We supply contractors who wash facades, now from ropes and lifts. We want a drone that washes with water fed from the ground by hose, and that can also fly the spray tank these customers already own.

1. Volume: 300 a year. Works cost at most €7,500 without the battery pack, with tooling spread over three years.
2. Payload: 55 kg (the tank) over an open bay of at least 350 × 280 mm. When washing, the load is instead the filled hose and its drag, 300 N.
3. Water: 15 L/min at up to 200 bar, from a 13 mm hose that ends in a male G 1/4 fitting.
4. The jet must start at least 1.3 m ahead of the craft's middle, below the rotors.
5. If the hose snags, full thrust must not load the water fittings.
6. Battery: the pack our customers charge today, 18 cells, 68.4 V, 30 Ah, 450 A at most, 13.2 kg, 267 × 120 × 308 mm high, with ribs on its narrow sides, one of them grooved, an overhanging lid, and contacts and a catch ledge under a nose. It lifts out without tools.
7. Hovering while washing may draw 8,800 W at most.
8. Ready to fly with its pack: at most 60 kg, 3.4 × 3.4 m over the rotors and 0.85 m high.
9. It folds by hand, without tools, to 0.9 m wide for vans and gates.
10. Electric units to IP65. Expect rain, spray and detergent.
11. Two bought folding atomisers, 12 V, 480 g each, stay aboard, stowed while washing.

The maker has machining, sheet, tube and assembly shops, and buys castings, forgings, extrusions, plastic and rubber mouldings, composites, electronics and finishing from the usual trades.

---

**1. What the rotors must lift**

I budget 48.2 kg with the pack. Washing adds 300 N: 48.2 × 9.81 + 300 = 773 N, or 193 N a rotor. With the tank it is 103.2 kg, or 253 N a rotor on average. The tank's seats lie 62 mm and the pack 225 mm behind the middle, so each rear rotor carries (540 × 0.062 + 130 × 0.225) / 1.62 / 2 = 19 N more: 272 N. The drive gives 245 N continuously and 490 N at peak. I design each arm for 520 N.

**2. Four large rotors, because power is capped**

Six rotors could survive a motor failure. Inside 3.4 m, with 200 mm between discs, they could be only 1.0 m across. Four discs of 1,422 mm, also 200 mm apart, need 3.04 m.

- Ideal hover power for four is 5.45 kW. At 65 % overall efficiency that is 8.4 kW.
- Six would need about 9.7 kW, over the limit.

I take four, but a failed motor then brings the craft down. A parachute could foul the wall or the hose, and need 7 leaves no room for its weight. So the craft may fly only over ground fenced off as far as it could fall, at every height. Whether contractors can close that much pavement must be asked of the buyer; until then this hazard stays open.

Each rotor sits directly on an outer-rotor motor with a 138 × 25 mm stator, rated 15 N m and 30 at peak. A gearbox would add oil and seals in the spray. With the tank the rear rotors need about 15 × 272 / 245 = 16.7 N m, which is over the rating but far below the peak. Two sealed 6004 bearings in one bore carry the shaft.

**3. A frame that takes the arm roots**

Two 6061 box rails, 60 × 30 × 2, stand 320 mm apart inside. They leave a bay about 408 mm long between front crossmember and pack. A central spine would block that bay.

- Peak thrust bends a rail by 520 N × 0.81 m = 421 N m. At the tank-seat rivet holes the modulus is 4.5 cm³, so the stress is 93 MPa against about 240 at yield.
- Across the craft, each arm puts 520 N × 0.655 m = 341 N m into a crossmember. Its windowed section, at a plug's screw hole, has 6.0 cm³: 57 MPa.
- The M8 arm-root bolts would crush a hollow rail, so solid bars bedded in epoxy fill it there.

Carbon rails would be lighter, but the cost aim keeps carbon for the arms. An arm tube of 50 × 46 weighs 370 g; in aluminium it would be 650 g, far out from the centre. At the sleeve's mouth it sees 520 × 0.682 = 355 N m over 3.48 cm³, or 102 MPa.

**4. Arms that fold past each other**

The front arms droop 12° from the rail plane and the rear ones rise 12°. Folded, the tubes on one side lie parallel with about 53 mm of air between them. Level arms would collide.

Each sleeve turns on a 12 mm pin in two bronze bushes, about 52 mm apart. Thrust gives 520 × 0.782 = 407 N m, so 7.8 kN a bush and 36 MPa on 12 × 18 mm.

A screwed collar could lock the arm, but it comes loose in the hand and shows little when half tight. I use a toggle that passes centre by 6°.

- The pod leans 7.8° about its tube, so thrust tries to fold the rear arms: 520 × sin 7.8° × 0.765 m = 54 N m. Rotor torque can add 30.
- Over 55 mm that makes 1.5 kN in the links. An eccentric presets 1.6 kN.
- A ball-lock pin enters only when the lever is home.

**5. Blades that fold but stay on**

At 2,600 rpm a 0.32 kg blade pulls about 6.5 kN. Its 16 mm eye turns on a post milled in one with the hub, and a bridge ties the two posts together. Bolts clamp the bridge metal to metal, so a disc spring alone sets the folding drag. Across the eye the pull averages 6,500 / (26 × 16) = 16 MPa; the peak there, with creep and fatigue in wet nylon, has to be worked out before release.

The blades are glass-filled nylon, moulded as a spar and then a skin, because one solid shot would be too thick to mould soundly. I estimate flutter above 3,400 rpm; a whirl test must confirm it.

**6. Water only where it is needed**

The lance is 2.0 m long, and its nozzle is 1.51 m ahead of centre. Water could run its whole length, but a pressure tube in place of the 14 × 1.5 boom would add about 0.6 kg. So the boom stays dry, the hose joins near the front, and only the inlet piece, a 312 mm pipe and the nozzle set carry pressure. At the pipe's thread root 200 bar makes 58 MPa. At 200 bar the jet pushes back with only 0.25 kg/s × 200 m/s = 50 N.

**7. A snagged hose**

Full thrust less weight is 4 × 490 − 473 = 1.49 kN. A hose grip hangs on a wire sling from two anchors on the front cross tube; grip and anchors are rated 2 kN each. The hose beyond the grip is about 1,390 mm long, more than the sling and the anchor-to-inlet distance together, so it stays slack.

The pull bends the front cross tube. If its ends can turn, half the pull, 0.74 kN, at 0.15 m makes 111 N m. With the rear tube's 1.5 mm wall, 0.375 cm³, that would be about 300 MPa, above yield. So the front tube's wall is 4 mm, for 0.68 cm³ and 163 MPa.

The anchors are about 0.4 m ahead of centre. The hose's 300 N therefore adds some 37 N to each front rotor: 230 N, only 6 % under 245.

**8. Supply and wet electrics**

The pack drops between two guides with 1 mm play a side and flared mouths. A pin stops a reversed pack, and a sprung catch holds it. Floating contact blades take up the play.

Two potted copper bars share the current between four pairs of 10 mm² leads. The front pairs run inside the rails. In each arm the leads pass beside the hinge pin in a springy conduit and lie coiled in the tube, which gives the 50 mm that folding takes. Plugs at the nose and in the rear crossmember let each arm's supply be disconnected.

Sealing the large front covers would be costly and uncertain, so the units under them are sealed by themselves. Varnish and a cover would not surely keep the power board to IP65, so it is bought potted in a case of its own, with its leads moulded in. It sits under a smaller rear cover with a sponge seal. The shells drain at their lowest places.

**9. How 300 a year is made**

- Milled from stock, without tools to pay for: rails, crossmembers, hinge seats, sleeves, propeller hubs. One hinge seat fits all four corners, which makes 1,200 a year.
- Extruded 6063, then cut and drilled: motor saddles, clamp caps, leg tees, battery guides, socket bracket.
- Laser-cut 5052 sheet: decks, motor plates; atomiser brackets are also bent.
- Bent 6061 tube: one hoop makes both legs and the skid of a side.
- Turned: shafts, bushes, flux rings, lance pipe.
- Moulded, where shape earns the tool: ASA covers, fairings and signal housing, nylon blades, TPU arm rests.
- Bought: motors, controllers, power board, bearings, carbon tubes, pack and socket, atomisers, radio, radar, hose fittings.

**10. Order of assembly**

1. Bond the bars into the rails; bolt on crossmembers and hinge seats.
2. Fit arm rests, tank seats and battery guides.
3. Add skid hoops, cross tubes, then the lance.
4. Fit battery socket and bus bars; pot the bars.
5. Fit decks, electronics and covers.
6. Pin the arms and fit the levers; only then tighten the hinge nuts. Couple the links.
7. Build each pod, draw its leads down the tube, and set it in place by its locating pin. Take hood and chin off again to plug the leads in.
8. Fit blades, then the battery.

For service, the hood pulls off with its ball studs. A pod comes off once its fairing and clamp are undone and its leads are released from their plugs; at the rear, the atomiser's lead must be undone too.

**11. Check against the brief**

1. Cost: not costed. Stock-cut metal, shared pieces and aluminium rails serve it, but every piece must be priced, with tooling shared over 900 craft, before release.
2. Payload: lifted, but missed for continuous hover; 272 N at the rear rotors is 11 % over the drive's rating, and at 53.7 kg it is 286 N. With the rotors under 7, motors must be rated 15 × 286 / 245 × 1.58 / 1.422 = 19.5 N m, or 20 with the 3 kg of added weight under 12. Their peak must be held to 30 × 1.58 / 1.422 = 33 N m, which keeps thrust at the 490 N used for arms and sling. Bay: met, 304 mm wide between the arm rests' bolt ends and 367 long clear of the aerials. Hose load: not secured, 230 N at the front rotors against 245; at the 53.7 kg named under 8 it would be 244 N, with almost nothing in hand. The 20 N m motors must raise the limit to 245 × 20 / 15 × 1.422 / 1.58 = 294 N.
3. Water: met by calculation, 58 MPa in the pipe's thread against about 205 at yield; pressure test to follow. The nozzle fitted passes 15 L/min at 90 bar, but at 200 bar it would pass 22. So a smaller one, for 15 L/min at 200 bar, comes in the box and fits the same quick coupling.
4. Jet: met, 1.51 m ahead and about 0.2 m below the lowest blade tips.
5. Snag: to be tested. The hose stays slack at the lance, grip and anchors hold by their rating, and the front cross tube sees 163 MPa against about 240 at yield. The sling's 2 mm rope has no rating yet and must be specified for the whole pull. There is no weak link, so a snagged hose holds the craft; a pull sensor in the sling must make the flight controller ease off.
6. Battery: met, with 269 mm between the guides' slots for its 267, and a button that frees it by hand. Four drives could ask for 600 A, so the flight controller is set to hold them to 450.
7. Power: 8.4 kW estimated, but missed at 53.7 kg. Rotors of 1.58 m on longer arms (3.36 m over all) must bring it to 9.3 × 1.422 / 1.58 = 8.4 kW, or just under 8.8 with the 2.8 kg under 12; a hover test must show that the 65 % efficiency holds. On arms 0.11 m longer, 520 × sin 7.8° × 0.88 m + 33 = 95 N m puts 1.7 kN in the latch links, so their preset must rise to 1.9 kN.
8. Mass: 48.2 kg budgeted, but not shown. The pieces may add up to about 53.7 kg, or 56.7 with the 3 kg under 12; weighed pieces must show that it stays under 60. At 53.7 kg hover would take about 9.3 kW and miss need 7. Size: met, 3.04 × 3.06 × 0.74 m.
9. Folding: met, about 0.72 m wide. Fold one side first, front arm before rear; with both front arms folded alone it sits back on its tail. The rear feet must move back until no order tips it; how far, and whether the front feet must move forward, has to be worked out with the longer arms under 7.
10. IP65: missed by the motors, which are open for cooling air. The stators must be potted and their cooling tested in a hover with the full tank. The other units are to be tested. Detergent: not shown. Alkaline cleaners attack anodised aluminium and the polycarbonate of the lamps and radar, so the buyer must name those in use, and finishes, lamps and radar must be chosen to suit.
11. Atomisers: stowage met, along the rear arms. The rear speed controllers are to feed them, but a 12 V output must still be written into their specification.

Two more gaps: no sensor reports an unlocked arm, and nothing at the nose measures the distance to the wall. A switch at each lock pin must keep the motors from starting, but never stop them in flight, and a nose radar must keep the craft off the wall. The hub board's eight plugs are all taken, so how these and the pull sensor under 5 connect has to be worked out.

**12. Not yet safe above a pavement**

The model below has none of the changes that section 11 still asks for; all hold up its release. Beyond about 3 kg of added weight, hover would pass 8.8 kW again. Motors, blades and arms grown in proportion add about 2.8 kg, so what the stators' potting, the nose radar, the switches and the pull sensor weigh must be saved elsewhere.

design.py (build123d, millimetres) builds the pieces and their assembly, and ends with product, the parts list, where each made piece names the folder of its shop programs. Its other words: bodies: what moves as one, the first standing still; joins: how the copies of a body hold; joints: a tree, each at 0 in the pose drawn; stops: copies that meet at the end of a range; loops: pins that close a linkage; cables: drawn only; order: each copy with the way it comes from, and how far; show: about six seconds of the product at work; carries: the load of its use; yearly: how many are made in a year; spec: the ratings, loads, sizes and flows of such a product; drives: what moves each axis; tools: tool points with their payload; balances: it walks, flies, swims or balances. Part 1 of 4:

FILE: design.py
"""Hose-fed facade washing quadcopter: folding X frame, four direct-drive pods, 18-cell pack and pressure lance."""

import functools
from math import acos, asin, atan2, cos, degrees, pi, radians, sin, sqrt, tan

from build123d import *


# Frame. Its own axes are u along the rails, v to the left and w square to both.
RAIL_Z, RAIL_SLOPE = 551, 10
RAIL_END, RAIL_H, RAIL_W, RAIL_WALL, RAIL_V = 373, 60, 30, 2, 175
RAIL_OUT, RAIL_IN, RAIL_TOP = RAIL_V + RAIL_W / 2, RAIL_V - RAIL_W / 2, RAIL_H / 2
SEAT_BOLT_U, SEAT_BOLT_W = (258, 358), 19.5
CROSS_U, CROSS_T = (SEAT_BOLT_U[0], -SEAT_BOLT_U[1]), 22
CROSS_WINDOWS, CROSS_WINDOW_H, CROSS_WINDOW_R = ((-132, -69), (-55, -32), (-26, 26), (32, 55), (69, 132)), 46, 7
CROSS_TAP, BAR_L, BAR_H, BAR_BED, BAR_LEAD = 20, 120, 16, 0.1, (4, 1)
BAR_W = RAIL_W - 2 * RAIL_WALL - 2 * BAR_BED
CABLE_SLOT_U, CABLE_SLOT_L, CABLE_SLOT_H, LINER_T = 304, 50, 22, 1.5
LEG_U, LEG_V, LEG_SCREW = sum(SEAT_BOLT_U) / 2, 169, 31
UPRIGHT_SCREW_U = (LEG_U - LEG_SCREW, LEG_U + LEG_SCREW)
REST_U, REST_BOLT_X, REST_BOLT_Z, REST_W, REST_FOOT, REST_WALL, REST_LIP = 110, 21, 18.5, 28, 7, 4, 2
TANK_SEAT_U, TANK_SEAT_L, TANK_SEAT_H, TANK_SEAT_RIVET, TANK_SEAT_WALL, RIVET_HOLE = -58, 68, 24, (28, 7), 3, 4.1
AERIAL_U, AERIAL_W = 212, -18

# Arm hinge. Seat axes: x toward the frame's end, y toward the rail. Hinge axes: x along the open arm, y toward the latch.
PIVOT_U, PIVOT_V = 305, 228
ARM_SWEEP, ARM_DROOP = 51, 12
FOLD = 180 - ARM_SWEEP
SEAT_BACK, SEAT_FLANGE, SEAT_GAP, SEAT_PLATE, SEAT_RIB, SEAT_POCKET = PIVOT_V - RAIL_OUT, 8, 72, 10, 4, 5
SEAT_FACE, SEAT_H = SEAT_BACK - SEAT_FLANGE, SEAT_GAP + 2 * SEAT_PLATE
SEAT_FROM, SEAT_TO, SEAT_EAR_R, LEVER_BOLT_SINK = -58, 80, 11, 2
PIN_D, PIN_PLAY, PIN_SHANK, PIN_THREAD, PIN_HEAD = 12, 0.04, 90, 16, (18, 9, 6)  # shoulder screw ISO 7379; its nut draws the fork onto the bushes
BUSH_D, BUSH_L, BUSH_FLANGE_D, BUSH_FLANGE, BUSH_PRESS = 16, 18, 22, 0.9, 0.06  # the fork keeps each bush in by its flange
EYE_R, EYE_H = 18, 70
TUBE_D, TUBE_BORE, TUBE_Y, TUBE_Z, TUBE_FROM, TUBE_BOLT = 50, 46, 12, 12, 25, 68
BARREL_D, BARREL_FROM, COLLAR_FROM, COLLAR_TO, COLLAR_D, GLUE_GAP = 59, 22, 82, 100, 57, 0.15
SLEEVE_PAD, SLEEVE_FLAT, HEEL_FROM, HEEL_TO = 43, 29, 18, 42
WAY_Y, WAY_Z, WAY_D, TUBE_LEAD = 11, -8, 21, 1  # cable way beside the pin
WAY_LINER_D, WAY_LINER_WALL, WAY_LINER_L, WAY_MITRE, WAY_CLOCK = 20.8, 1.4, 40, 28, 15
LATCH_X, LATCH_Y, LEVER_L, LINK_L, PAST_CENTRE = 40, 55, 95, 73, 6
THROW, ECCENTRIC_COLLAR_D, ECCENTRIC_FLATS, LEVER_BOSS_R = 1.2, 16, (14, 18), 10.5  # the lever turns on an eccentric that sets the latch
EAR_X = LATCH_X + LEVER_L * cos(radians(PAST_CENTRE)) - sqrt(LINK_L**2 - (LEVER_L * sin(radians(PAST_CENTRE))) ** 2)
EAR_R, EAR_T, LEVER_H, LEVER_BORE, LINK_T, LINK_R, LINK_GAP, LATCH_PIN_D = 8, 10, 20, 14, 3, 7, 0.2, 6
LINK_OUT = EAR_T / 2 + LINK_GAP + LINK_T
LOCK_X, LOCK_D, LOCK_HOLE = LINK_L - 14, 5, 5.2  # a ball-lock pin passes links and lever only when the lever is home

# Pod: x outward along the tube, z the rotor's axis, origin on the tube's axis.
MOTOR_AT, TUBE_END, TUBE_PORT = 782, 42, -108
SADDLE_FROM, SADDLE_TOP, SADDLE_W, CLAMP_GAP, CAP_TOP, CLAMP_LUG, KEEL = -72, 33, 77, 1, 6, 7, 35
CLAMP_Y, CLAMP_X, KEEL_X, BRACKET_X = 32.5, (-58, 33), (-58, -22), (12, 32)
POD_PIN_X, POD_PIN_D, POD_PIN_L, PLATE_SCREW_X = -45, 5, 12, -66  # the pin sets the pod's roll on the tube
MOTOR_SCREW_R = 37
MOTOR_SCREWS = [(MOTOR_SCREW_R * cos(radians(a)), MOTOR_SCREW_R * sin(radians(a))) for a in (60, 120, 240, 300)]
PLATE_T, PLATE_D, PLATE_VENTS = 3, 144, range(-150, 150, 30)  # no vent crosses the neck to the speed controller
PLATE_TOP = SADDLE_TOP + PLATE_T
STATOR_D, STATOR_BORE, STATOR_Z, STATOR_H, STATOR_SLOTS, WINDING = 138, 100, 48, 25, 36, 5
HUB_FOOT_D, HUB_FLOOR, HUB_TOP, TOWER_D, DRUM_BORE, SPOKES, SPOKE_W = 104, 51, 74, 51, 92, 6, 13
SHAFT_D, BEARING_D, BEARING_H, BEARING_Z, BEARING_SHOULDER_D, INNER_RING_D, RING_SHOULDER_D = 20, 42, 12, (42, 60), 37, 27, 25  # bearing 6004
BEARING_SEAT = BEARING_D - 0.02  # the middle of N7
BELL_D, FLUX_BORE, FLUX_FROM, FLUX_TO, BELL_TOP, BELL_SKIN, BELL_SPIGOT, BELL_BORE = 151, 146, 41, 80, 92, 3.5, 6, 139
VENTS, VENT_W, VENT_TOP = 18, 14, 86
BELL_PIN_D, BELL_PIN_L, BELL_PIN_ANGLES = 3, (BELL_D - BELL_BORE) / 2, (10, 130, 250)  # spring pins ISO 8752 carry the torque from ring to cap
MAGNET_BORE, MAGNET_H, POLES = 139.5, 26, 42
SHAFT_FLANGE_D, SHAFT_FLANGE_Z, PILOT_D, PROP_SCREW_R, RETAINER_T = 44, (78, 84), 12, 16, 3
PROP_SCREWS = [(PROP_SCREW_R * cos(radians(a)), PROP_SCREW_R * sin(radians(a))) for a in (45, 135, 225, 315)]
BLADE_PIVOT, PROP_HUB_T, ROOT_R, ROOT_T, ROOT_BORE, BLADE_WASHER_T, BRIDGE_T, BRIDGE_SEAT = 45, 8, 21, 16, 16, 1, 7, 2
POST_D, POST_EDGE = ROOT_BORE - 0.15, 0.5
DISC_SPRING, DISC_FITTED = (31.5, 16.3, 0.8), 1.35  # DIN 2093 C 31.5, 1.85 high when free: 580 N, and 2.5 N m of drag on the blade
BLADE_Z = BELL_TOP + PROP_HUB_T + BLADE_WASHER_T + ROOT_T / 2
BRIDGE_Z = BLADE_Z + ROOT_T / 2 + BLADE_WASHER_T + DISC_FITTED
# Blade stations: distance from the pivot, leading edge, trailing edge, pitch angle, thickness, rise. The neck's rise lets the spin take the lift's moment off the root.
# The solid section, 12 to 14 % thick with its weight well forward, keeps flutter above 3400 rpm in wet nylon; the drive ends at 2600.
BLADE_ROWS = [(10, 17, -17, 0, 14, 0), (30, 18.5, -18.5, 3, 14, 0.6), (48, 20, -25, 9, 13.5, 1.4), (68, 22, -41, 15, 13, 2.2), (90, 25, -53, 19, 12.5, 3),
              (125, 27, -59, 20, 12, 4), (185, 30, -55, 18, 11.2, 5.2), (255, 32, -46, 15, 10, 6), (355, 34, -33, 12, 8.2, 6), (455, 35, -21, 10, 6.5, 4),
              (555, 33, -12, 8, 4.6, -3), (615, 27, -9, 7, 3.4, -11), (648, 18, -9, 7, 2.6, -18), (666, 5, -9, 7, 1.8, -24)]
# No wall may be over 4.5 in the mould, so the blade is two shots: a spar, the middle third of the section, and the skin round it. Spar stations: distance, front edge, back edge
SPAR_ROWS = [(10, 14, -14), (30, 15.5, -15.5), (48, 17, -20), (68, 19, -30), (90, 22, -33), (125, 24, -34), (185, 27, -29), (255, 29, -20), (355, 31, -6), (455, 32, 7), (540, 30, 20)]
SPAR_SHARE, SPAR_R, SPAR_T, SPAR_RIB, SPAR_COLLAR_D = 1 / 3, 18, 4.4, (3.5, 9), 23
BLADE_CAMBER, BLADE_EDGE, BLADE_NECK, BLADE_SWING = 0.04, 1, 90, (-132, 127)
ESC_X, ESC_L, ESC_W, ESC_BASE, ESC_H, ESC_POCKET = -110, 56, 112, 24, 36, (48, 94, 20)
ESC_SCREWS = [(ESC_X + x, y) for x in (-21, 21) for y in (-51.5, 51.5)]
FIN_GAPS, FIN_PITCH, FIN_GAP, LAMP_Z = 13, 8, 5.6, 8
# Fairing levels: height, inner end, outer end, width, corner radius.
FAIRING_ROWS = [(-KEEL - 2.5, -112, -4, 58, 24), (-12, -132, 22, 96, 40), (SADDLE_TOP, -143, 32, 124, 52)]
LENS_X, LENS_Z = -46, 6
ATOMISER_X, ATOMISER_Z, ATOMISER_SWING, ATOMISER_STOP, BRACKET_T, BRACKET_W, BACKING = 30, -88, 90, 13, 2, 40, (40, 35, 3)
ROTOR_HEADING, SPIN_WAY = (11, -46, 33, -24), (1, -1, 1, -1)

# Landing gear: each hoop lies in a plane through its rail's underside.
GEAR_LEAN, LEG_RAKE, HOOP_D, HOOP_WALL, HOOP_R, KNEE = 10, 8, 25, 2, 90, 148
FOOT_D, FOOT_L, FOOT_X = 40, 48, (338, -258)
SKID_TAIL, SKID_HUMP, HUMP_Z = -416, (-172, -62, 142, 252), 132
SOCKET_D, SOCKET_FLANGE, SOCKET_L, SOCKET_FLOOR, SOCKET_BOLT, SOCKET_SEAT = 32, 17, 62, 10, 45, 9
CROSS_TUBE_D, CROSS_TUBE_WALL, CROSS_TUBE_Z, CROSS_TUBE_GAP, CROSS_TUBE_BOLT = 20, (4, 1.5), (302, 258), 16, 32
TEE_FROM, TEE_L, TEE_W, TEE_NECK, TEE_REACH, TEE_SCREW, TEE_GAP, TEE_LUG = -13, 36, 48, 28, 44, 18.5, 0.5, 7

# Lance: x along it, from under the rear cross tube.
LANCE_DROP, BOOM_D, BOOM_WALL, BOOM_FROM, INLET_AT, COLLARS_AT = 30, 14, 1.5, -165, 1462, (415, 625)
CLAMP_BAR, CLAMP_ABOVE, CLAMP_BELOW, CLAMP_SLIT, PINCH_Z = 30, 23, 50, 2, (16, -43)
INLET_T, INLET_H, INLET_BACK, INLET_FRONT, BRANCH_L, BRANCH_ANGLE, BOOM_SEAT, INLET_SINK = 20, 22, 36, 26, 36, 65, 20, 1
PORT_D, PORT_PITCH, PORT_CORE, PORT_L, WATER_BORE = 13.16, 1.337, 11.8, 10, 8  # G 1/4
CLAMP_LEAD, ANCHOR_Y, ANCHOR_W, ANCHOR_EYE = 0.8, 25, 18, 25
HOSE_D, HOSE_GRIP_AT, HOSE_GRIP_D, HOSE_GRIP_L = 13, (-200, -4), 19, 70
PIPE_L, GRIP_D, GRIP_WALL, COLLAR_L, COUPLING_L, NOZZLE_L = 312, 22, 3.9, 40, 32, 22

# Battery, in the product's axes.
BATTERY_X, BATTERY_Z, BATTERY_L, BATTERY_W, BATTERY_H, BATTERY_SHOULDER, BATTERY_LID = -225, 317, 120, 267, 308, 216, 286
BATTERY_RIB, BATTERY_RIB_H, NOSE_Z, NOSE_X, GUIDE_PLAY, GUIDE_L, GUIDE_H, GUIDE_BOLT = 36, 6, 210, -105, 1, 64, 56, (-18, 15)
FLARE, FLARE_ANGLE, KEY_D, KEY_L, KEY_OUT, KEY_Z, KEYWAY = 4, 30, 6, 16, 4.5, -16, (8, 5)  # the guides' mouths, and a key against a reversed pack
CONTACT_X, CONTACT_L, CONTACT_W, CONTACT_H, CONTACT_SCREW, CONTACT_GAP = -306, 22, 84, 58, 30, 2  # the gap holds a seal, and leaves the pack's weight to the guides
CONTACT_BLADE, CONTACT_PITCH, POLE_BLADES, CONTACT_FLOAT = (12, 2, 14), 7.8, 5, 1.2
CATCH_X, CATCH_T, CATCH_W, CATCH_H, CATCH_TONGUE, HOOK_Z, HOOK_REACH, CATCH_TRAVEL = -12, 3, 24, 32, (12, 7), 21, 4, 4.5  # from the middle of the socket's top
SHELF_T, SOCKET_BACK_T, SOCKET_RIB, LEAD_HOLE, LEAD_BUSH_D, TERMINAL_L, TERMINAL_TAP = 4, 3, 8, 13.6, 15, 25, 12
MAIN_LEAD_D, TERMINAL_D, POWER_D, SIGNAL_D = 11.5, 13, 6.5, 4  # 35 mm2, its sleeved barrel, 10 mm2 and four signal cores
BUS_BOLT, BUS_W, BUS_BLOCK_T, BUS_BAR, BUS_LUG, BUS_SCREW = 62, 13, 11, (92, 14, 5), 36, 17
BUS_TRAY, TRAY_H, TRAY_WALL, POTTING_H, FEED_LUG_T, FEED_LUG_X = (142, 54), 17, 2, 16, 0.8, 10
REAR_PLUG, REAR_PLUG_AT, REAR_PLUG_SCREW, REAR_PLUG_FLANGE = (52, 26, 14), (104, 15), (9, 11.5), 3
FUSE_AT, FUSE_D, FUSE_L = (-416, 10), 12, 44

# Covers. A facet is three points (u, v, w) on the left side; it stands for its mirror image too.
WALL, DRAFT, COVER_EDGE, DECK_T = 2.5, 0.7, 5, 2
FOAM_T, GASKET_T = 3, 2  # closed-cell EPDM sponge, free and squeezed
DECK_TOP = RAIL_TOP + DECK_T
COVER_RIM = DECK_TOP + GASKET_T
CREST, SHOULDER, BROW, NOSE = (312, 112, 124), (438, 182, 20), (480, 108, 47), (514, 88, 18)
NOSE_SEAM = [(378, COVER_RIM), (438, 20), (600, 14)]
HOOD_FACETS = [((318, 0, 135), (318, 50, 135), (482, 50, 64)), ((318, 58, 135), (482, 52, 64), CREST), (CREST, BROW, (482, 72, 60)), (CREST, BROW, SHOULDER),
               (CREST, (312, 188, 58), SHOULDER), (CREST, (312, 188, 58), (220, 186, 70)), ((212, 189, 32), (312, 188, 58), (378, 189, 32)),
               ((378, 189, 32), (312, 188, 58), SHOULDER), (SHOULDER, BROW, NOSE), ((482, 0, 64), (482, 50, 64), (519, 50, 18)), (NOSE, BROW, (519, 40, 18)),
               ((212, 0, 32), (212, 50, 32), (220, 50, 70))]
HOOD_PANEL = [((318, 0, 138), (318, 50, 138), (482, 50, 67)), ((318, 58, 138), (445, 58, 83), (318, 66, 131)), ((445, 58, 83), (468, 36, 73), (448, 63, 74)),
              ((468, 0, 73), (468, 36, 73), (475, 36, 63)), ((318, 0, 122), (318, 50, 122), (482, 50, 42)), ((312, 0, 100), (312, 50, 100), (312, 50, 140))]
HOOD_BAY = [((316, 0, 130), (316, 50, 130), (256, 50, 32)), ((316, 103, 130), (254, 122, 32), (222, 180, 70))]
CHIN_FACETS = [((519, 0, 18), (519, 50, 18), (482, 50, -46)), ((482, 0, -46), (482, 50, -46), (424, 50, -86)), ((424, 0, -86), (424, 50, -86), (324, 50, -110)),
               (NOSE, (519, 40, 18), (472, 84, -44)), (SHOULDER, NOSE, (472, 84, -44)), (SHOULDER, (472, 84, -44), (420, 166, -32)), ((378, 189, 32), SHOULDER, (420, 166, -32)),
               ((420, 166, -32), (424, 104, -86), (472, 84, -44)), ((420, 166, -32), (424, 104, -86), (372, 164, -32)), ((372, 164, -32), (292, 112, -32), (340, 92, -104)),
               ((292, 0, -32), (292, 50, -32), (324, 50, -110))]
CHIN_SEAM = [(200, -RAIL_TOP - 1), (374.5, -RAIL_TOP - 1), *NOSE_SEAM]
TURRET_U, TURRET_V, TURRET_TOP, TURRET_D, TURRET_TAPER = 322, 158, 131, 34, 3
REAR_FACETS = [((-210, 0, 87), (-210, 50, 87), (-340, 50, 86)), ((-340, 0, 86), (-340, 50, 86), (-436, 50, 75)), ((-210, 172, 87), (-210, 186, 78), (-398, 186, 62)),
               ((-210, 186, 78), (-210, 189, 32), (-404, 189, 32)), ((-404, 189, 32), (-448, 72, 32), (-444, 72, 66)), ((-448, 0, 32), (-448, 50, 32), (-445, 50, 66)),
               ((-402, 186, 58), (-445, 72, 64), (-430, 72, 77)), ((-445, 0, 64), (-445, 50, 64), (-434, 50, 76)), ((-210, 0, 32), (-210, 50, 32), (-214, 50, 87))]
REAR_BAYS = [[((-288, 0, 32), (-288, 50, 32), (-291, 50, 87)), ((-200, 141, 32), (-288, 141, 32), (-288, 144, 87))],
             [((-336, 0, 32), (-336, 50, 32), (-339, 50, 87)), ((-280, 76, 32), (-320, 73, 32), (-320, 76, 87)), ((-320, 73, 32), (-336, 52, 32), (-339, 53, 87))]]
TAIL_FACETS = [((-442, 0, 30), (-442, 50, 30), (-430, 50, -38)), ((-442, 70, 30), (-412, 150, 30), (-430, 64, -38)), ((-412, 150, 30), (-370, 152, 30), (-370, 142, -38)),
               ((-430, 0, -38), (-430, 50, -38), (-380, 50, -38))]
TAIL_FLOOR, TAIL_FRONT = -38, -RAIL_END - 1
HOOD_STUDS, REAR_STUDS = ([(u, s * v) for u, v in pair for s in (-1, 1)] for pair in (((285, 152), (400, 100)), ((-318, 148), (-378, 115))))
STUD_SEAT, STUD_BOSS_D, STUD_PILOT, STUD_STEM, GROMMET_D = DECK_TOP + 38, 8, 3.3, 8, 10
CHIN_WELLS, TAIL_WELLS, WELL_D, WELL_FLOOR, WELL_DRAFT = [(u, s * v) for u, v in ((432, 124), (468, 62)) for s in (-1, 1)], [(-416, -64), (-416, 64)], 9, 3, 1.2
RADAR_U, RADAR_SCREW = -408, 20
DRAIN_D, CHIN_DRAINS, TAIL_DRAINS, FAIRING_DRAIN = 4, [(331, -40), (331, 40)], [(-421, -44), (-421, 44)], (-98, 0)  # at each shell's lowest place
TAPPING_PILOT, TAPPING_HOLE, SMALL_PILOT, CLINCH_HOLE = 2.8, 3.8, 2.4, 5.4  # for tapping screws 3.5 and 2.9, and clinch nuts M4

# Electronics
BOX_U, BOX_L, BOX_W, BOX_H, BOX_SCREW, BOX_FOOT = 334, 66, 184, 25, (25, 84), (20, 2.6)
PLUGS, PLUG_PITCH, PLUG_W, PLUG_H, PLUG_PINS_U = 8, 19, 15, 13, 18
PLUG_U, PLUG_L, PLUG_PEGS, PEG_HOLE, CONTROLLER_SOCKET = 24, 22, [(0.8, -5.5), (0.8, 5.5)], 2.2, 3
BOARD_T, HUB_BOARD, HUB_BOARD_HOLE = 1.6, (56, 156), (-22, 6, 72)
CONTROLLER_V, PAD_T, MODULE_V, MODULE_SCREW = -42, 3, 44, 36
POWER_PLUG_U, DECK_WINDOW, ANTENNA_FOOT, INSERT_L = (396, 414), (438, 0, 170, 22), 20, 6
DECK_LEADS, TRIM_T, CORD_GRIP, CORD_GRIP_H, PUMP_LEAD_D = [(-394, -82), (-394, 82)], 0.8, (294, -96), 5, 5
POWER_BOARD_U, POWER_BOARD, POWER_BOARD_HOLE, POWER_BOARD_WIRES, STANDOFF_H = -402, (56, 110), (18, 50), 38, 8
POWER_CASE = 52, 88, 12

PITCH = {3: 0.5, 4: 0.7, 5: 0.8, 6: 1, 8: 1.25, 10: 1.5}
CLEAR = {3: 3.4, 4: 4.5, 5: 5.5, 6: 6.6, 8: 9}
UP = (Align.CENTER, Align.CENTER, Align.MIN)
DOWN = (Align.CENTER, Align.CENTER, Align.MAX)


# ---------------------------------------------------------------- features that many pieces share


def polar(r, angle):
    return r * cos(radians(angle)), r * sin(radians(angle))


def turned_by(point, angle):
    return tuple(Vector(point).rotate(Axis.Z, angle))[:2]


def facing(origin, z, x=None):
    return Location(Plane(origin, x_dir=x, z_dir=z))


def rounded_outline(corners):
    """A sketch through (x, y) or (x, y, radius) corners."""
    with BuildSketch(mode=Mode.PRIVATE) as sketch:
        Polygon(*[c[:2] for c in corners], align=None)
        for c in corners:
            if len(c) > 2:
                fillet(sketch.vertices().sort_by_distance((*c[:2], 0))[0], c[2])
    face = sketch.sketch.face()
    return face if face.normal_at().Z > 0 else -face


def both_sides(half):
    """Corners on the +y side, followed by their mirror images."""
    return half + [(x, -y, *r) for x, y, *r in reversed(half) if y]


def spun(profile):
    """An (r, z) profile turned about Z."""
    return Solid.revolve(Plane.XZ * rounded_outline(profile), 360, Axis.Z)


def cone_of(d):
    return d / 2 / tan(radians(59))


def drill(places, d, depth):
    """Drilled holes, down the -z of each place."""
    with Locations(*places):
        add(spun([(0, 0), (d / 2, 0), (d / 2, -depth), (0, -depth - cone_of(d))]), mode=Mode.SUBTRACT)


def bore(places, d, depth):
    """Through or flat-bottomed holes, down the -z of each place."""
    with Locations(*places):
        Cylinder(d / 2, depth, align=DOWN, mode=Mode.SUBTRACT)


def tap(places, d, depth):
    """Blind tapped holes: the core is drilled two pitches past the thread."""
    drill(places, round(d - PITCH[d], 1), depth + 2 * PITCH[d])
    bore(places, d, depth)


def lead_in(places, d, size):
    """Chamfers the mouths of holes."""
    with Locations(*places):
        Cone(d / 2, d / 2 + size, size, align=DOWN, mode=Mode.SUBTRACT)


def on(points, z):
    return [Pos(x, y, z) for x, y in points]


def under(points, z):
    return [Pos(x, y, z) * Rot(180, 0, 0) for x, y in points]


def grid(x, y):
    return [(i * x, j * y) for i in (-1, 1) for j in (-1, 1)]


# ---------------------------------------------------------------- where things stand

FRAME = Location((0, 0, RAIL_Z), (0, -RAIL_SLOPE, 0))
CORNERS = [(1, -1), (1, 1), (-1, 1), (-1, -1)]
CORNER_NAMES = ["front right", "front left", "rear left", "rear right"]
SEATS = [FRAME * facing((e * PIVOT_U, s * PIVOT_V, 0), (0, 0, -e * s), (e, 0, 0)) for e, s in CORNERS]
HINGES = [seat * Rot(0, 0, -ARM_SWEEP) for seat in SEATS]
LEVER = Pos(LATCH_X, LATCH_Y) * Rot(0, 0, -PAST_CENTRE)
KNUCKLE = (LEVER * Pos(LEVER_L, 0)).position
LINK = Pos(EAR_X, LATCH_Y) * Rot(0, 0, degrees(atan2(KNUCKLE.Y - LATCH_Y, KNUCKLE.X - EAR_X)))

# The knuckle's angle rises steadily while the lever is pulled over centre and the arm swings round, so it runs the linkage.
EAR_SPANS = [(Vector(turned_by((EAR_X, LATCH_Y), -angle)) - (LATCH_X, LATCH_Y)).length for angle in (0, FOLD)]
KNUCKLE_TRAVEL = round(sum(degrees(acos((LEVER_L**2 + LINK_L**2 - span**2) / (2 * LEVER_L * LINK_L))) for span in EAR_SPANS) - 0.1, 1)


def upright(k):
    """Turns a place in a hinge's axes so that its z points up."""
    return Rot(0 if CORNERS[k][0] != CORNERS[k][1] else 180, 0, 0)


def tube_axes(hand):
    """The tube in the hinge's axes, x along it; hand is 1 for the right arms."""
    return Pos(0, TUBE_Y, hand * TUBE_Z) * Rot(0, hand * ARM_DROOP, 0)


TUBES = [HINGES[k] * tube_axes(-s) * upright(k) for k, (e, s) in enumerate(CORNERS)]
POD_ROLLS = [-degrees(atan2(tube.y_axis.direction.Z, tube.z_axis.direction.Z)) for tube in TUBES]  # each pod is pinned level
PODS = [tube * Pos(MOTOR_AT, 0, 0) * Rot(roll, 0, 0) for tube, roll in zip(TUBES, POD_ROLLS)]
ROTORS = [pod * Rot(0, 0, heading - degrees(atan2(pod.x_axis.direction.Y, pod.x_axis.direction.X))) for pod, heading in zip(PODS, ROTOR_HEADING)]
RESTS = [facing((e * REST_U, s * RAIL_OUT, 0), (-e * sin(radians(ARM_DROOP)), 0, e * cos(radians(ARM_DROOP))), (e * s * cos(radians(ARM_DROOP)), 0, e * s * sin(radians(ARM_DROOP)))) for e, s in CORNERS]
CRADLE = (PIVOT_V + TUBE_Y - RAIL_OUT, (PIVOT_U + REST_U) * sin(radians(ARM_DROOP)) - TUBE_Z * cos(radians(ARM_DROOP)))
REST_BOLTS = [(rest * Pos(x, 0, REST_BOLT_Z)).position for rest in RESTS for x in (-REST_BOLT_X, REST_BOLT_X)]
GUIDE_BOLT_Z = [RAIL_Z + BATTERY_X * tan(radians(RAIL_SLOPE)) + z for z in GUIDE_BOLT]
GUIDE_BOLTS = [(FRAME.inverse() * Pos(BATTERY_X, 0, z)).position for z in GUIDE_BOLT_Z]
GEAR_PLANES = [FRAME * Pos(0, s * LEG_V, -RAIL_TOP) * Rot(90 + s * GEAR_LEAN, 0, 0) for s in (-1, 1)]


def in_gear(x, z):
    """The point of a hoop's plane that has this x and height in the product."""
    p = (FRAME.inverse() * Pos(x, 0, z)).position
    return Vector(p.X, (p.Z + RAIL_TOP) / cos(radians(GEAR_LEAN)))


def crossing(start, way, z):
    """Where a line in a hoop's plane reaches the height z."""
    a, b = in_gear(0, z), in_gear(100, z)
    return start + way * ((a - start).cross(b - a).Z / way.cross(b - a).Z)


LEG_TOPS = [Vector(e * LEG_U, 0) for e in (1, -1)]
LEG_WAYS = [Vector(e * sin(radians(LEG_RAKE)), -cos(radians(LEG_RAKE))) for e in (1, -1)]
HOOP = [LEG_TOPS[0] + LEG_WAYS[0] * SOCKET_FLOOR, crossing(LEG_TOPS[0], LEG_WAYS[0], FOOT_D / 2),
        *[in_gear(x, z) for x, z in zip(SKID_HUMP[::-1], (FOOT_D / 2, HUMP_Z, HUMP_Z, FOOT_D / 2))],
        in_gear(SKID_TAIL, FOOT_D / 2), LEG_TOPS[1] + LEG_WAYS[1] * KNEE, LEG_TOPS[1] + LEG_WAYS[1] * SOCKET_FLOOR]
TEE_WAYS = [-LEG_WAYS[0], (HOOP[-2] - HOOP[-3]).normalized()]
TEE_POINTS = [crossing(start, way, z) for start, way, z in zip((HOOP[1], HOOP[-3]), TEE_WAYS, CROSS_TUBE_Z)]
TEE_SOCKETS = [Rot(0, 90 - degrees(asin(way.Y * sin(radians(GEAR_LEAN)))), 0) for way in TEE_WAYS]
TEE_CENTRES = [(GEAR_PLANES[1] * Pos(p)).position for p in TEE_POINTS]
CROSS_TUBE_L = [round(2 * (c.Y - CROSS_TUBE_GAP)) for c in TEE_CENTRES]
LANCE = Pos(TEE_CENTRES[1].X, 0, TEE_CENTRES[1].Z) * Rot(0, -degrees(atan2(TEE_CENTRES[0].Z - TEE_CENTRES[1].Z, TEE_CENTRES[0].X - TEE_CENTRES[1].X)), 0) * Pos(0, 0, -LANCE_DROP)


# ---------------------------------------------------------------- frame

RAIL_HOLES = [(e * u, s * SEAT_BOLT_W, CLEAR[8]) for e in (1, -1) for u in SEAT_BOLT_U for s in (1, -1)]
RAIL_HOLES += [(p.X, p.Z, CLEAR[5]) for p in REST_BOLTS[:2] + REST_BOLTS[4:6] + GUIDE_BOLTS] + [(AERIAL_U, AERIAL_W, CLEAR[4])]
# Sleeves keep bolts from crushing the rail; each goes in through the wall that its fitting hides
RAIL_SLEEVE_CUT, RAIL_SLEEVE_HOLE = (10, 2, RAIL_W - RAIL_WALL), 10.2
RAIL_SLEEVES = [(p.X, p.Z, 1) for p in REST_BOLTS[:2] + REST_BOLTS[4:6]] + [(p.X, p.Z, -1) for p in GUIDE_BOLTS] + [(AERIAL_U, AERIAL_W, -1)]
RAIL_SLEEVE_HOLES = [facing((u, wall * RAIL_W / 2, w), (0, wall, 0)) for u, w, wall in RAIL_SLEEVES]
RAIL_UPRIGHTS = on([(e * u, LEG_V - RAIL_V) for e in (1, -1) for u in UPRIGHT_SCREW_U], RAIL_TOP)
RAIL_RIVETS = on([(TANK_SEAT_U + x, y) for x, y in grid(*TANK_SEAT_RIVET)], RAIL_TOP)


def make_left_rail():
    with BuildPart() as rail:
        with BuildSketch(Plane.YZ):
            RectangleRounded(RAIL_W, RAIL_H, RAIL_WALL)
            Rectangle(RAIL_W - 2 * RAIL_WALL, RAIL_H - 2 * RAIL_WALL, mode=Mode.SUBTRACT)
        extrude(amount=RAIL_END, both=True)
        with BuildSketch(Plane.XZ):
            for u, w, d in RAIL_HOLES:
                with Locations((u, w)):
                    Circle(d / 2)
            with Locations((CABLE_SLOT_U, 0), (-CABLE_SLOT_U, 0)):
                SlotOverall(CABLE_SLOT_L, CABLE_SLOT_H)
        extrude(amount=RAIL_W, both=True, mode=Mode.SUBTRACT)
        bore(RAIL_UPRIGHTS, CLEAR[6], RAIL_H)
        bore(RAIL_RIVETS, RIVET_HOLE, RAIL_WALL)
        bore(RAIL_SLEEVE_HOLES, RAIL_SLEEVE_HOLE, RAIL_WALL)
    return rail.part


def make_right_rail():
    with BuildPart() as rail:
        add(make_left_rail())
        mirror(about=Plane.XZ, mode=Mode.REPLACE)
    return rail.part


BAR_BOLTS = [facing((u - LEG_U, BAR_W / 2, SEAT_BOLT_W + RAIL_WALL - RAIL_TOP), (0, 1, 0)) for u in SEAT_BOLT_U]
BAR_TAPS = on([(u - LEG_U, LEG_V - RAIL_V) for u in UPRIGHT_SCREW_U], 0)


def bar_plan():
    run, rise = BAR_LEAD
    return rounded_outline(both_sides([(BAR_L / 2, BAR_W / 2 - rise), (BAR_L / 2 - run, BAR_W / 2), (run - BAR_L / 2, BAR_W / 2), (-BAR_L / 2, BAR_W / 2 - rise)]))


def make_rail_bar():  # fills the rail, bedded in epoxy, so that the arm-root bolts clamp solid metal; it carries the threads for legs and decks
    with BuildPart() as bar:
        extrude(bar_plan(), amount=-BAR_H)
        bore(BAR_BOLTS, CLEAR[8], BAR_W)
        bore(BAR_TAPS, 6, BAR_H)
    return bar.part


CROSS_BOLTS = [facing((x, y, 0), (x, 0, 0)) for x, y in grid(RAIL_IN, SEAT_BOLT_W)]
REAR_PLUG_SCREWS = [(s * REAR_PLUG_AT[0] + k * REAR_PLUG_SCREW[0], REAR_PLUG_AT[1] + REAR_PLUG_SCREW[1]) for s, k in grid(1, 1)]


def make_crossmember():
    with BuildPart() as member:
        with BuildSketch():
            Rectangle(2 * RAIL_IN, RAIL_H)
            for a, b in CROSS_WINDOWS:
                with Locations(((a + b) / 2, 0)):
                    RectangleRounded(b - a, CROSS_WINDOW_H, CROSS_WINDOW_R, mode=Mode.SUBTRACT)
            with Locations((-BUS_BOLT, 0), (BUS_BOLT, 0)):
                Circle(CLEAR[5] / 2, mode=Mode.SUBTRACT)
        extrude(amount=CROSS_T / 2, both=True)
        tap(CROSS_BOLTS, 8, CROSS_TAP)
        tap(on(REAR_PLUG_SCREWS, CROSS_T / 2), 3, 8)
    return member.part


SEAT_EAR = turned_by((LATCH_X, LATCH_Y + THROW), -ARM_SWEEP)


def seat_outline():
    with BuildSketch(mode=Mode.PRIVATE) as plan:
        add(rounded_outline([(SEAT_FROM, SEAT_BACK), (SEAT_FROM, 24, 6), (-22, -14, 20), (10, -46, 10), (42, -28, 14), (52, -9, 12), (SEAT_TO, -9, SEAT_EAR_R), (SEAT_TO, SEAT_BACK)]))
    return plan.sketch


def make_hinge_seat():
    with BuildPart() as seat:
        extrude(seat_outline(), amount=SEAT_H / 2, both=True)
        with Locations((0, SEAT_FACE, 0)):
            Box(200, 100, SEAT_GAP, align=(Align.CENTER, Align.MAX, Align.CENTER), mode=Mode.SUBTRACT)
        # ribs run along the arm, with one across it
        with BuildSketch(mode=Mode.PRIVATE) as pockets:
            add(seat_outline())
            offset(amount=-SEAT_RIB)
            with Locations(Rot(0, 0, -ARM_SWEEP)):
                with Locations((0, 0), (0, 22), (0, 44)):
                    Rectangle(200, SEAT_RIB, mode=Mode.SUBTRACT)
                Rectangle(SEAT_RIB, 200, mode=Mode.SUBTRACT)
            Circle(PIN_D, mode=Mode.SUBTRACT)
            with Locations(SEAT_EAR):
                Circle(SEAT_EAR_R, mode=Mode.SUBTRACT)
        for pocket in pockets.faces().filter_by(lambda f: f.area > 200):
            floor = Face(pocket.outer_wire().offset_2d(-4).offset_2d(4))
            for side in (1, -1):
                extrude(Pos(0, 0, side * SEAT_H / 2) * floor, amount=SEAT_POCKET, dir=(0, 0, -side), mode=Mode.SUBTRACT)
        bore([Pos(0, 0, SEAT_H / 2)], PIN_D, SEAT_H)
        for d, depth in ((14, LEVER_BOLT_SINK), (8.1, SEAT_PLATE), (8, SEAT_H)):  # the lever's bolt is tapped into the far plate
            bore([Pos(*SEAT_EAR, SEAT_H / 2)], d, depth)
        with BuildSketch(Plane.XZ.offset(-SEAT_FACE)):
            with Locations(*[(u - PIVOT_U, s * SEAT_BOLT_W) for u in SEAT_BOLT_U for s in (1, -1)]):
                Circle(CLEAR[8] / 2)
            with Locations((CABLE_SLOT_U - PIVOT_U, 0)):
                SlotOverall(CABLE_SLOT_L, CABLE_SLOT_H)
        extrude(amount=-SEAT_FLANGE, mode=Mode.SUBTRACT)
    return seat.part


def make_slot_liner():  # lines the cable slot through the seat's flange and the rail's outer wall
    depth = SEAT_FLANGE + RAIL_WALL
    with BuildPart() as liner:
        for grow, z, height in ((-0.1, -0.2, 0.2 - depth), (1.2, -depth, -LINER_T)):
            with BuildSketch(Plane.XY.offset(z)):
                SlotOverall(CABLE_SLOT_L + grow, CABLE_SLOT_H + grow)
                SlotOverall(CABLE_SLOT_L - 2 * LINER_T, CABLE_SLOT_H - 2 * LINER_T, mode=Mode.SUBTRACT)
            extrude(amount=height)
        chamfer(liner.faces().sort_by(Axis.Z)[-1].inner_wires()[0].edges(), 0.9)
    return liner.part


def make_way_liner():  # its long lip stands out of the sleeve on the side where the leads wrap round the eye
    with BuildPart() as liner:
        with BuildSketch():
            Circle(WAY_LINER_D / 2)
            Circle(WAY_LINER_D / 2 - WAY_LINER_WALL, mode=Mode.SUBTRACT)
        extrude(amount=WAY_LINER_L + WAY_LINER_D)
        split(bisect_by=Plane(Pos(0, 0, WAY_LINER_L) * Rot(0, -WAY_MITRE, 0)), keep=Keep.BOTTOM)
    return liner.part


def sleeve_outline():
    heel = [turned_by((x, SEAT_FACE), ARM_SWEEP) for x in (HEEL_FROM, HEEL_TO)]
    flank = EAR_R * sqrt(2)
    return rounded_outline([(-EYE_R, -EYE_R, EYE_R - 1), (COLLAR_TO + 10, -EYE_R), (COLLAR_TO + 10, SLEEVE_PAD), (EAR_X + flank, SLEEVE_PAD, 7), (EAR_X + EAR_R, LATCH_Y + EAR_R, EAR_R - 0.5),
                            (EAR_X - EAR_R, LATCH_Y + EAR_R, EAR_R - 0.5), (EAR_X - EAR_R, SLEEVE_PAD, 4.2), (14, SLEEVE_PAD, 12), (*heel[1], 2), (*heel[0], 2), (-EYE_R, 12, 20)])


def sleeve_across(s):
    """The plane across the right sleeve's tube, s from the pin: its x points to the latch."""
    return Plane(tube_axes(1) * facing((s, 0, 0), (1, 0, 0), (0, 1, 0)))


def make_right_sleeve():
    with BuildPart() as sleeve:
        # barrel, with flats for the cross bolt and a lug for the ear
        with BuildSketch(sleeve_across(BARREL_FROM)):
            Circle(BARREL_D / 2)
            Rectangle(100, 2 * SLEEVE_FLAT, mode=Mode.INTERSECT)
            add(rounded_outline(both_sides([(60, 10), (30, 10, 10), (18, 22)])))
        extrude(amount=COLLAR_FROM - BARREL_FROM)
        with BuildSketch(sleeve_across(BARREL_FROM)):
            Rectangle(120, 120)
        extrude(amount=-60)
        extrude(sleeve_outline(), amount=EYE_H / 2, both=True, mode=Mode.INTERSECT)
        with BuildSketch(sleeve_across(COLLAR_FROM)):
            Circle(COLLAR_D / 2)
        extrude(amount=COLLAR_TO - COLLAR_FROM)
        with BuildSketch(Plane.XY.offset(EAR_T / 2), Plane.XY.offset(-EAR_T / 2 - 20)):
            with Locations((EAR_X, SLEEVE_PAD + 15)):
                Rectangle(60, 30)
        extrude(amount=20, mode=Mode.SUBTRACT)
        bore([sleeve_across(COLLAR_TO).location], TUBE_D + GLUE_GAP, COLLAR_TO - TUBE_FROM)
        lead_in([sleeve_across(COLLAR_TO).location], TUBE_D + GLUE_GAP, TUBE_LEAD)
        bore([sleeve_across(TUBE_FROM).location * Pos(WAY_Y, WAY_Z)], WAY_D, 60)
        bore([tube_axes(1) * Pos(TUBE_BOLT, 0, SLEEVE_FLAT)], CLEAR[5], 2 * SLEEVE_FLAT)
        bore([Pos(0, 0, EYE_H / 2)], BUSH_D, EYE_H)
        bore([Pos(EAR_X, LATCH_Y, EAR_T / 2)], LATCH_PIN_D, EAR_T)
    return sleeve.part


def make_left_sleeve():
    with BuildPart() as sleeve:
        add(make_right_sleeve())
        mirror(about=Plane.XY, mode=Mode.REPLACE)
    return sleeve.part


def revolved(outside, inside=None):
    """A turned piece from its outer and inner (r, z) profiles, both listed the same way along z."""
    inside = inside or [(0, outside[0][1]), (0, outside[-1][1])]
    with BuildPart() as piece:
        with BuildSketch(Plane.XZ):
            Polygon(*outside, *reversed(inside), align=None)
        revolve(axis=Axis.Z)
    return piece.part


def plain(d, z0, z1, edge=0.4):
    """A diameter from z0 to z1 with both edges chamfered; a negative edge is for a bore."""
    e = abs(edge) * (1 if z1 > z0 else -1)
    return [(d / 2 - edge, z0), (d / 2, z0 + e), (d / 2, z1 - e), (d / 2 - edge, z1)]


HINGE_BUSH = [*plain(BUSH_D + BUSH_PRESS, -BUSH_L, 0, 0.5)[:2], ((BUSH_D + BUSH_PRESS) / 2, 0), (BUSH_FLANGE_D / 2, 0), (BUSH_FLANGE_D / 2, 0.3), (BUSH_FLANGE_D / 2 - 1, BUSH_FLANGE)], plain(PIN_D + 0.05, -BUSH_L, BUSH_FLANGE, -0.3)


def make_hinge_bush():  # its bore closes by 0.04 as it is pressed in; its bevelled flange leads the arm into the fork
    return revolved(*HINGE_BUSH)


EAR_CROWN = EAR_X + 1.6  # where the ear's flat top ends
LEVER_STOP = (EAR_CROWN - LATCH_X) * sin(radians(PAST_CENTRE)) + EAR_R
LEVER_LOCK = LEVER.inverse() * LINK * Pos(LOCK_X, 0)


def make_latch_lever():  # its bowed back is the latch's spring, and lands on the sleeve's ear once the links are past centre
    tab, boss = LEVER_L - LINK_L + LOCK_X - LINK_R - 4, LEVER_BOSS_R
    with BuildPart() as lever:
        with BuildSketch():
            add(rounded_outline([(-boss, -boss, boss - 0.5), (boss, -boss, boss - 0.5), (boss, LEVER_STOP, 4.2), (tab, LEVER_STOP, 4.2), (tab + 3, -7.5, 6), (LEVER_L + 8, -7.5, 6), (LEVER_L + 10, 9, 4.2),
                                 (118, 5, 12), (133, 8, 1.5), (133, 12.5, 1.5), (119, 10, 8), (100, LEVER_STOP + 6, 20), (30, LEVER_STOP + 8, 60), (-boss, LEVER_STOP + 6, 15)]))
            Circle(LEVER_BORE / 2, mode=Mode.SUBTRACT)
            with Locations((LEVER_L, 0)):
                Circle(LATCH_PIN_D / 2, mode=Mode.SUBTRACT)
            with Locations(LEVER_LOCK):
                Circle(LOCK_HOLE / 2, mode=Mode.SUBTRACT)
        extrude(amount=LEVER_H / 2, both=True)
        with BuildSketch(Plane.XY.offset(EAR_T / 2), Plane.XY.offset(-LEVER_H / 2)):
            add(rounded_outline([(tab - 10, LEVER_STOP), (LEVER_L + 4.5, LEVER_STOP, LINK_R), (LEVER_L + 19, -20), (tab - 10, -20)]))
        extrude(amount=(LEVER_H - EAR_T) / 2, mode=Mode.SUBTRACT)
    return lever.part


def make_latch_link():
    with BuildPart() as link:
        with BuildSketch():
            with Locations((LINK_L / 2, 0)):
                SlotCenterToCenter(LINK_L, 2 * LINK_R)
            with Locations((0, 0), (LINK_L, 0)):
                Circle(LATCH_PIN_D / 2, mode=Mode.SUBTRACT)
            with Locations((LOCK_X, 0)):
                Circle(LOCK_HOLE / 2, mode=Mode.SUBTRACT)
        extrude(amount=LINK_T / 2, both=True)
    return link.part


CLIP_GROOVE_D, CLIP_T, LATCH_PIN_R = 4, 0.7, (LATCH_PIN_D - 0.04) / 2
CLIP_Z = -2 * LINK_OUT - 0.1
LATCH_PIN = [(LATCH_PIN_R - 0.3, CLIP_Z - 2.2), (LATCH_PIN_R, CLIP_Z - 1.9), (LATCH_PIN_R, 0), (4.5, 0), (4.5, 1.4), (4.1, 1.8)]


def make_latch_pin():
    with BuildPart() as pin:
        add(revolved(LATCH_PIN))
        with BuildSketch(Plane.XY.offset(CLIP_Z)):
            Circle(LATCH_PIN_D)
            Circle(CLIP_GROOVE_D / 2, mode=Mode.SUBTRACT)
        extrude(amount=-CLIP_T - 0.05, mode=Mode.SUBTRACT)
    return pin.part


ECCENTRIC_END, ECCENTRIC_SHOULDER, JOURNAL_D = SEAT_GAP / 2 - 0.02, LEVER_H / 2 + 0.1, LEVER_BORE - 0.05
LATCH_ECCENTRIC = [*plain(JOURNAL_D, -ECCENTRIC_END, 0)[:2], (JOURNAL_D / 2, ECCENTRIC_SHOULDER), *plain(ECCENTRIC_COLLAR_D, ECCENTRIC_SHOULDER, ECCENTRIC_END, 0.3)]


def make_latch_eccentric():  # turned by its flats until the lever shuts with 60 N (1.6 kN in the links), then clamped by its bolt; drawn unstrained
    flats, length = ECCENTRIC_FLATS
    with BuildPart() as eccentric:
        add(revolved(LATCH_ECCENTRIC))
        with BuildSketch(Plane.XY.offset(ECCENTRIC_END)):
            Circle(ECCENTRIC_COLLAR_D)
            Rectangle(flats, 2 * ECCENTRIC_COLLAR_D, mode=Mode.SUBTRACT)
        extrude(amount=-length, mode=Mode.SUBTRACT)
        bore([Pos(0, THROW, ECCENTRIC_END)], 8.1, SEAT_GAP)
    return eccentric.part


def drafted(corners, start, end, grow=-1):
    """A counter-clockwise (y, z) outline drawn out along x from start to end, narrowing by the draft."""
    step, moved = grow * abs(end - start) * tan(radians(DRAFT)), []
    for before, corner, after in zip(corners[-1:] + corners[:-1], corners, corners[1:] + corners[:1]):
        a, b = ((Vector(q[:2]) - Vector(p[:2])).normalized().cross(Vector(0, 0, 1)) for p, q in ((before, corner), (corner, after)))
        point = Vector(corner[:2]) + (a + b) * (step / (1 + a.dot(b)))
        moved.append((point.X, point.Y, *[r + step * (1 if a.cross(b).Z > 0 else -1) for r in corner[2:]]))
    return Solid.make_loft([Plane.YZ.offset(x) * rounded_outline(c).outer_wire() for x, c in ((start, corners), (end, moved))], ruled=True)


REST_HOLES = [facing((x, REST_FOOT + 1, REST_BOLT_Z), (0, 1, 0)) for x in (-REST_BOLT_X, REST_BOLT_X)]


def make_arm_rest():  # hard TPU, Shore 64 D; its lips spring over the folded tube
    y, z = CRADLE
    r, ring = TUBE_D / 2, TUBE_D / 2 + REST_WALL
    side = [(0, -22), (6, -22, 2), (y + 2, z - ring - 1, 6), (y + 19, z - ring - 2), (y + 19, z + ring + 2), (y + 6, z + ring, 10), (y - ring, z + ring, ring - 1), (y - ring - 3, z - 32, 10), (0, 26)]
    pocket = [(3.4, -18), (5, -18), (y - 5, z - 30.5), (y - 18, z - 23, 20), (y - 27, z - 12), (y - 28, z - 33.5, 10), (3.4, 24.5)]
    mouth = [(y, z - r + 5), (y + 10, z - r + REST_LIP), (y + 22, z - r - 3), (y + 22, z + r + 3), (y + 10, z + r - REST_LIP), (y, z + r - 5)]
    foot = [(0, REST_BOLT_Z - 7), (REST_FOOT + 0.2, REST_BOLT_Z - 7), (REST_FOOT + 0.2, REST_BOLT_Z + 6), (0, REST_BOLT_Z + 6)]
    with BuildPart() as rest:
        for way in (1, -1):
            add(drafted(side, 0, way * REST_W / 2))
            add(drafted(pocket, way * REST_WALL / 2, way * REST_W, 1), mode=Mode.SUBTRACT)
            add(drafted(mouth, 0, way * REST_W, 1), mode=Mode.SUBTRACT)
            add(cone(facing((0, y, z), (way, 0, 0)), TUBE_D, REST_W, DRAFT), mode=Mode.SUBTRACT)
            add(drafted(foot, 0, way * (REST_BOLT_X + 7)))
        bore(REST_HOLES, CLEAR[5], REST_FOOT + 2)
    return rest.part


def tank_seat_hollow():  # two pockets with a rib between them
    with BuildPart(mode=Mode.PRIVATE) as hollow:
        with BuildSketch(Plane.XZ):
            add(rounded_outline([(-20, -1), (20, -1), (14.7, TANK_SEAT_H - TANK_SEAT_WALL, 4), (-14.7, TANK_SEAT_H - TANK_SEAT_WALL, 4)]))
        extrude(amount=RAIL_W / 2, both=True)
        with BuildSketch():
            with GridLocations(23.6, 0, 2, 1):
                RectangleRounded(22, RAIL_W - 2 - 2 * TANK_SEAT_WALL, 1.5)
        extrude(amount=TANK_SEAT_H, taper=0.7, mode=Mode.INTERSECT)
    return hollow.part

def make_tank_seat():
    half, foot, top = TANK_SEAT_L / 2, 22, 17
    with BuildPart() as seat:
        with BuildSketch(Plane.XZ):
            add(rounded_outline([(-half, 0), (half, 0), (half, TANK_SEAT_WALL, 1), (foot, TANK_SEAT_WALL, 1.5), (top, TANK_SEAT_H, 7), (-top, TANK_SEAT_H, 7), (-foot, TANK_SEAT_WALL, 1.5), (-half, TANK_SEAT_WALL, 1)]))
        extrude(amount=RAIL_W / 2, both=True)
        with BuildSketch():
            RectangleRounded(TANK_SEAT_L, RAIL_W - 2, 3)
        extrude(amount=TANK_SEAT_H + 1, taper=1, mode=Mode.INTERSECT)
        add(tank_seat_hollow(), mode=Mode.SUBTRACT)
        bore(on(grid(*TANK_SEAT_RIVET), TANK_SEAT_WALL), RIVET_HOLE + 0.3, TANK_SEAT_WALL)
    return seat.part


# ---------------------------------------------------------------- pods


def saddle_section():
    w = SADDLE_W / 2
    with BuildSketch(mode=Mode.PRIVATE) as section:
        with Locations(Rot(0, 0, 90)):
            add(rounded_outline(both_sides([(CLAMP_GAP, w, 0.5), (SADDLE_TOP, w, 1)])))
        Circle(TUBE_D / 2, mode=Mode.SUBTRACT)
        for side in (1, -1):
            add(rounded_outline([(side * 11, 29.5, 0.5), (side * 26.5, 29.5, 2), (side * 26.5, 12, 0.5), (side * 21, 21)]), mode=Mode.SUBTRACT)
    return section.sketch


PLATE_SCREWS = [(PLATE_SCREW_X, s * CLAMP_Y) for s in (-1, 1)]


def make_motor_saddle():
    with BuildPart() as saddle:
        extrude(Plane.YZ.offset(SADDLE_FROM) * saddle_section(), amount=TUBE_END - SADDLE_FROM, dir=(1, 0, 0))
        bore(on(MOTOR_SCREWS, SADDLE_TOP), CLEAR[6], SADDLE_TOP)
        tap(under([(x, s * CLAMP_Y) for x in CLAMP_X for s in (1, -1)], CLAMP_GAP), 5, 13)
        tap(on(PLATE_SCREWS, SADDLE_TOP), 4, 11)
        bore([Pos(POD_PIN_X, 0, SADDLE_TOP)], POD_PIN_D, SADDLE_TOP)
    return saddle.part


def cap_section():
    w, lug, ring = SADDLE_W / 2, -CAP_TOP - CLAMP_LUG, TUBE_D / 2 + 3.5
    with BuildSketch(mode=Mode.PRIVATE) as section:
        Circle(ring)
        with Locations((0, -CAP_TOP)):
            RectangleRounded(2 * w, -lug - CAP_TOP, 1, align=(Align.CENTER, Align.MAX))
        with Locations((0, -KEEL)):
            RectangleRounded(14, 16, 1, align=(Align.CENTER, Align.MIN))
        Circle(TUBE_D / 2, mode=Mode.SUBTRACT)
        with Locations((0, -CAP_TOP)):
            Rectangle(100, 100, align=(Align.CENTER, Align.MIN), mode=Mode.SUBTRACT)
    return section.sketch


def make_clamp_cap():
    with BuildPart() as cap:
        extrude(Plane.YZ.offset(SADDLE_FROM) * cap_section(), amount=TUBE_END - SADDLE_FROM, dir=(1, 0, 0))
        bore(on([(x, s * CLAMP_Y) for x in CLAMP_X for s in (1, -1)], -CAP_TOP), CLEAR[5], CLAMP_LUG)
        bore(under([(x, 0) for x in KEEL_X + BRACKET_X], -KEEL), 5, KEEL - TUBE_D / 2 + 1)
    return cap.part


PHASE_PITCH, PHASE_SLOT, PHASE_D, THIN_D = 10, (28, 8), 5, 2
PHASE_HOLES, LAMP_HOLE = [(ESC_X + k * PHASE_PITCH, -40) for k in (-1, 0, 1)], (ESC_X + PHASE_PITCH / 2, -40)


def make_motor_plate():  # guards the windings from below and closes the speed controller's housing
    with BuildPart() as plate:
        with BuildSketch():
            Circle(PLATE_D / 2)
            with Locations((ESC_X, 0)):
                RectangleRounded(ESC_L, ESC_W, 3)
            with Locations((ESC_X / 2 - 20, 0)):
                Rectangle(40, 92)
            for angle in PLATE_VENTS:
                SlotArc(Edge.make_circle(62, start_angle=angle + 8, end_angle=angle + 22), 11, mode=Mode.SUBTRACT)
            Circle(BEARING_SHOULDER_D / 2, mode=Mode.SUBTRACT)
            for points, d in ((MOTOR_SCREWS, CLEAR[6]), (ESC_SCREWS + PLATE_SCREWS, CLEAR[4])):
                with Locations(*points):
                    Circle(d / 2, mode=Mode.SUBTRACT)
            with Locations((TUBE_PORT, 0)):
                SlotOverall(34, 20, mode=Mode.SUBTRACT)
            with Locations(PHASE_HOLES[1]):
                SlotOverall(*PHASE_SLOT, mode=Mode.SUBTRACT)
        extrude(amount=PLATE_T)
    return plate.part


def make_phase_grommet():  # grips the three phase leads and the lamp's lead
    with BuildPart() as grommet:
        for grow, height in ((-0.1, PLATE_T), (3, -1.5)):
            with BuildSketch():
                SlotOverall(PHASE_SLOT[0] + grow, PHASE_SLOT[1] + grow)
                with GridLocations(PHASE_PITCH, 0, 3, 1):
                    Circle(PHASE_D / 2, mode=Mode.SUBTRACT)
                with Locations((PHASE_PITCH / 2, 0)):
                    Circle(THIN_D / 2, mode=Mode.SUBTRACT)
            extrude(amount=height)
    return grommet.part


STATOR_HUB = ([(HUB_FOOT_D / 2 - 0.5, PLATE_TOP), (HUB_FOOT_D / 2, PLATE_TOP + 0.5), (HUB_FOOT_D / 2, STATOR_Z), (STATOR_BORE / 2 - 0.03, STATOR_Z), *plain(STATOR_BORE - 0.06, STATOR_Z, HUB_TOP, 0.8)[2:]],
              [*plain(BEARING_SEAT, PLATE_TOP, HUB_TOP, -0.5)[:2], (BEARING_SEAT / 2, BEARING_Z[1] + BEARING_H), (BEARING_SHOULDER_D / 2, BEARING_Z[1] + BEARING_H), (BEARING_SHOULDER_D / 2, HUB_TOP)])


def make_stator_hub():
    with BuildPart() as hub:
        add(revolved(*STATOR_HUB))
        with BuildSketch(Plane.XY.offset(HUB_FLOOR)):
            Circle(DRUM_BORE / 2)
            Circle(TOWER_D / 2, mode=Mode.SUBTRACT)
        extrude(amount=HUB_TOP, mode=Mode.SUBTRACT)
        with BuildSketch(Plane.XY.offset(PLATE_TOP)) as windows:
            Circle(DRUM_BORE / 2)
            Circle(TOWER_D / 2, mode=Mode.SUBTRACT)
            with PolarLocations(0, SPOKES // 2, angular_range=180):
                Rectangle(DRUM_BORE + 10, SPOKE_W, mode=Mode.SUBTRACT)
            fillet(windows.vertices(), 5.5)
        extrude(amount=HUB_FLOOR - PLATE_TOP, mode=Mode.SUBTRACT)
        bore(on(MOTOR_SCREWS, HUB_FLOOR), 6, HUB_FLOOR - PLATE_TOP)
    return hub.part


SHAFT_TOP, SHAFT_TAP = BELL_TOP + 5, 20
SHAFT_END = BEARING_Z[0] + 0.8  # short of the lower ring's face, so that the washer always clamps the rings
ROTOR_SHAFT = [*plain(SHAFT_D, SHAFT_END, HUB_TOP, 0.8)[:2], (SHAFT_D / 2, BEARING_Z[1] + BEARING_H), (RING_SHOULDER_D / 2, BEARING_Z[1] + BEARING_H), (RING_SHOULDER_D / 2, SHAFT_FLANGE_Z[0]),
               *plain(SHAFT_FLANGE_D, *SHAFT_FLANGE_Z), (PILOT_D / 2 - 0.02, SHAFT_FLANGE_Z[1]), *plain(PILOT_D - 0.04, SHAFT_FLANGE_Z[1], SHAFT_TOP, 0.6)[2:]]


def make_rotor_shaft():
    with BuildPart() as shaft:
        add(revolved(ROTOR_SHAFT))
        tap(under([(0, 0)], SHAFT_END), 8, SHAFT_TAP)
        bore(on(PROP_SCREWS, SHAFT_FLANGE_Z[1]), 5, SHAFT_FLANGE_Z[1] - SHAFT_FLANGE_Z[0])
    return shaft.part


BEARING_SPACER = plain(RING_SHOULDER_D, BEARING_Z[0] + BEARING_H, BEARING_Z[1], 0.2), plain(SHAFT_D + 0.1, BEARING_Z[0] + BEARING_H, BEARING_Z[1], -0.3)
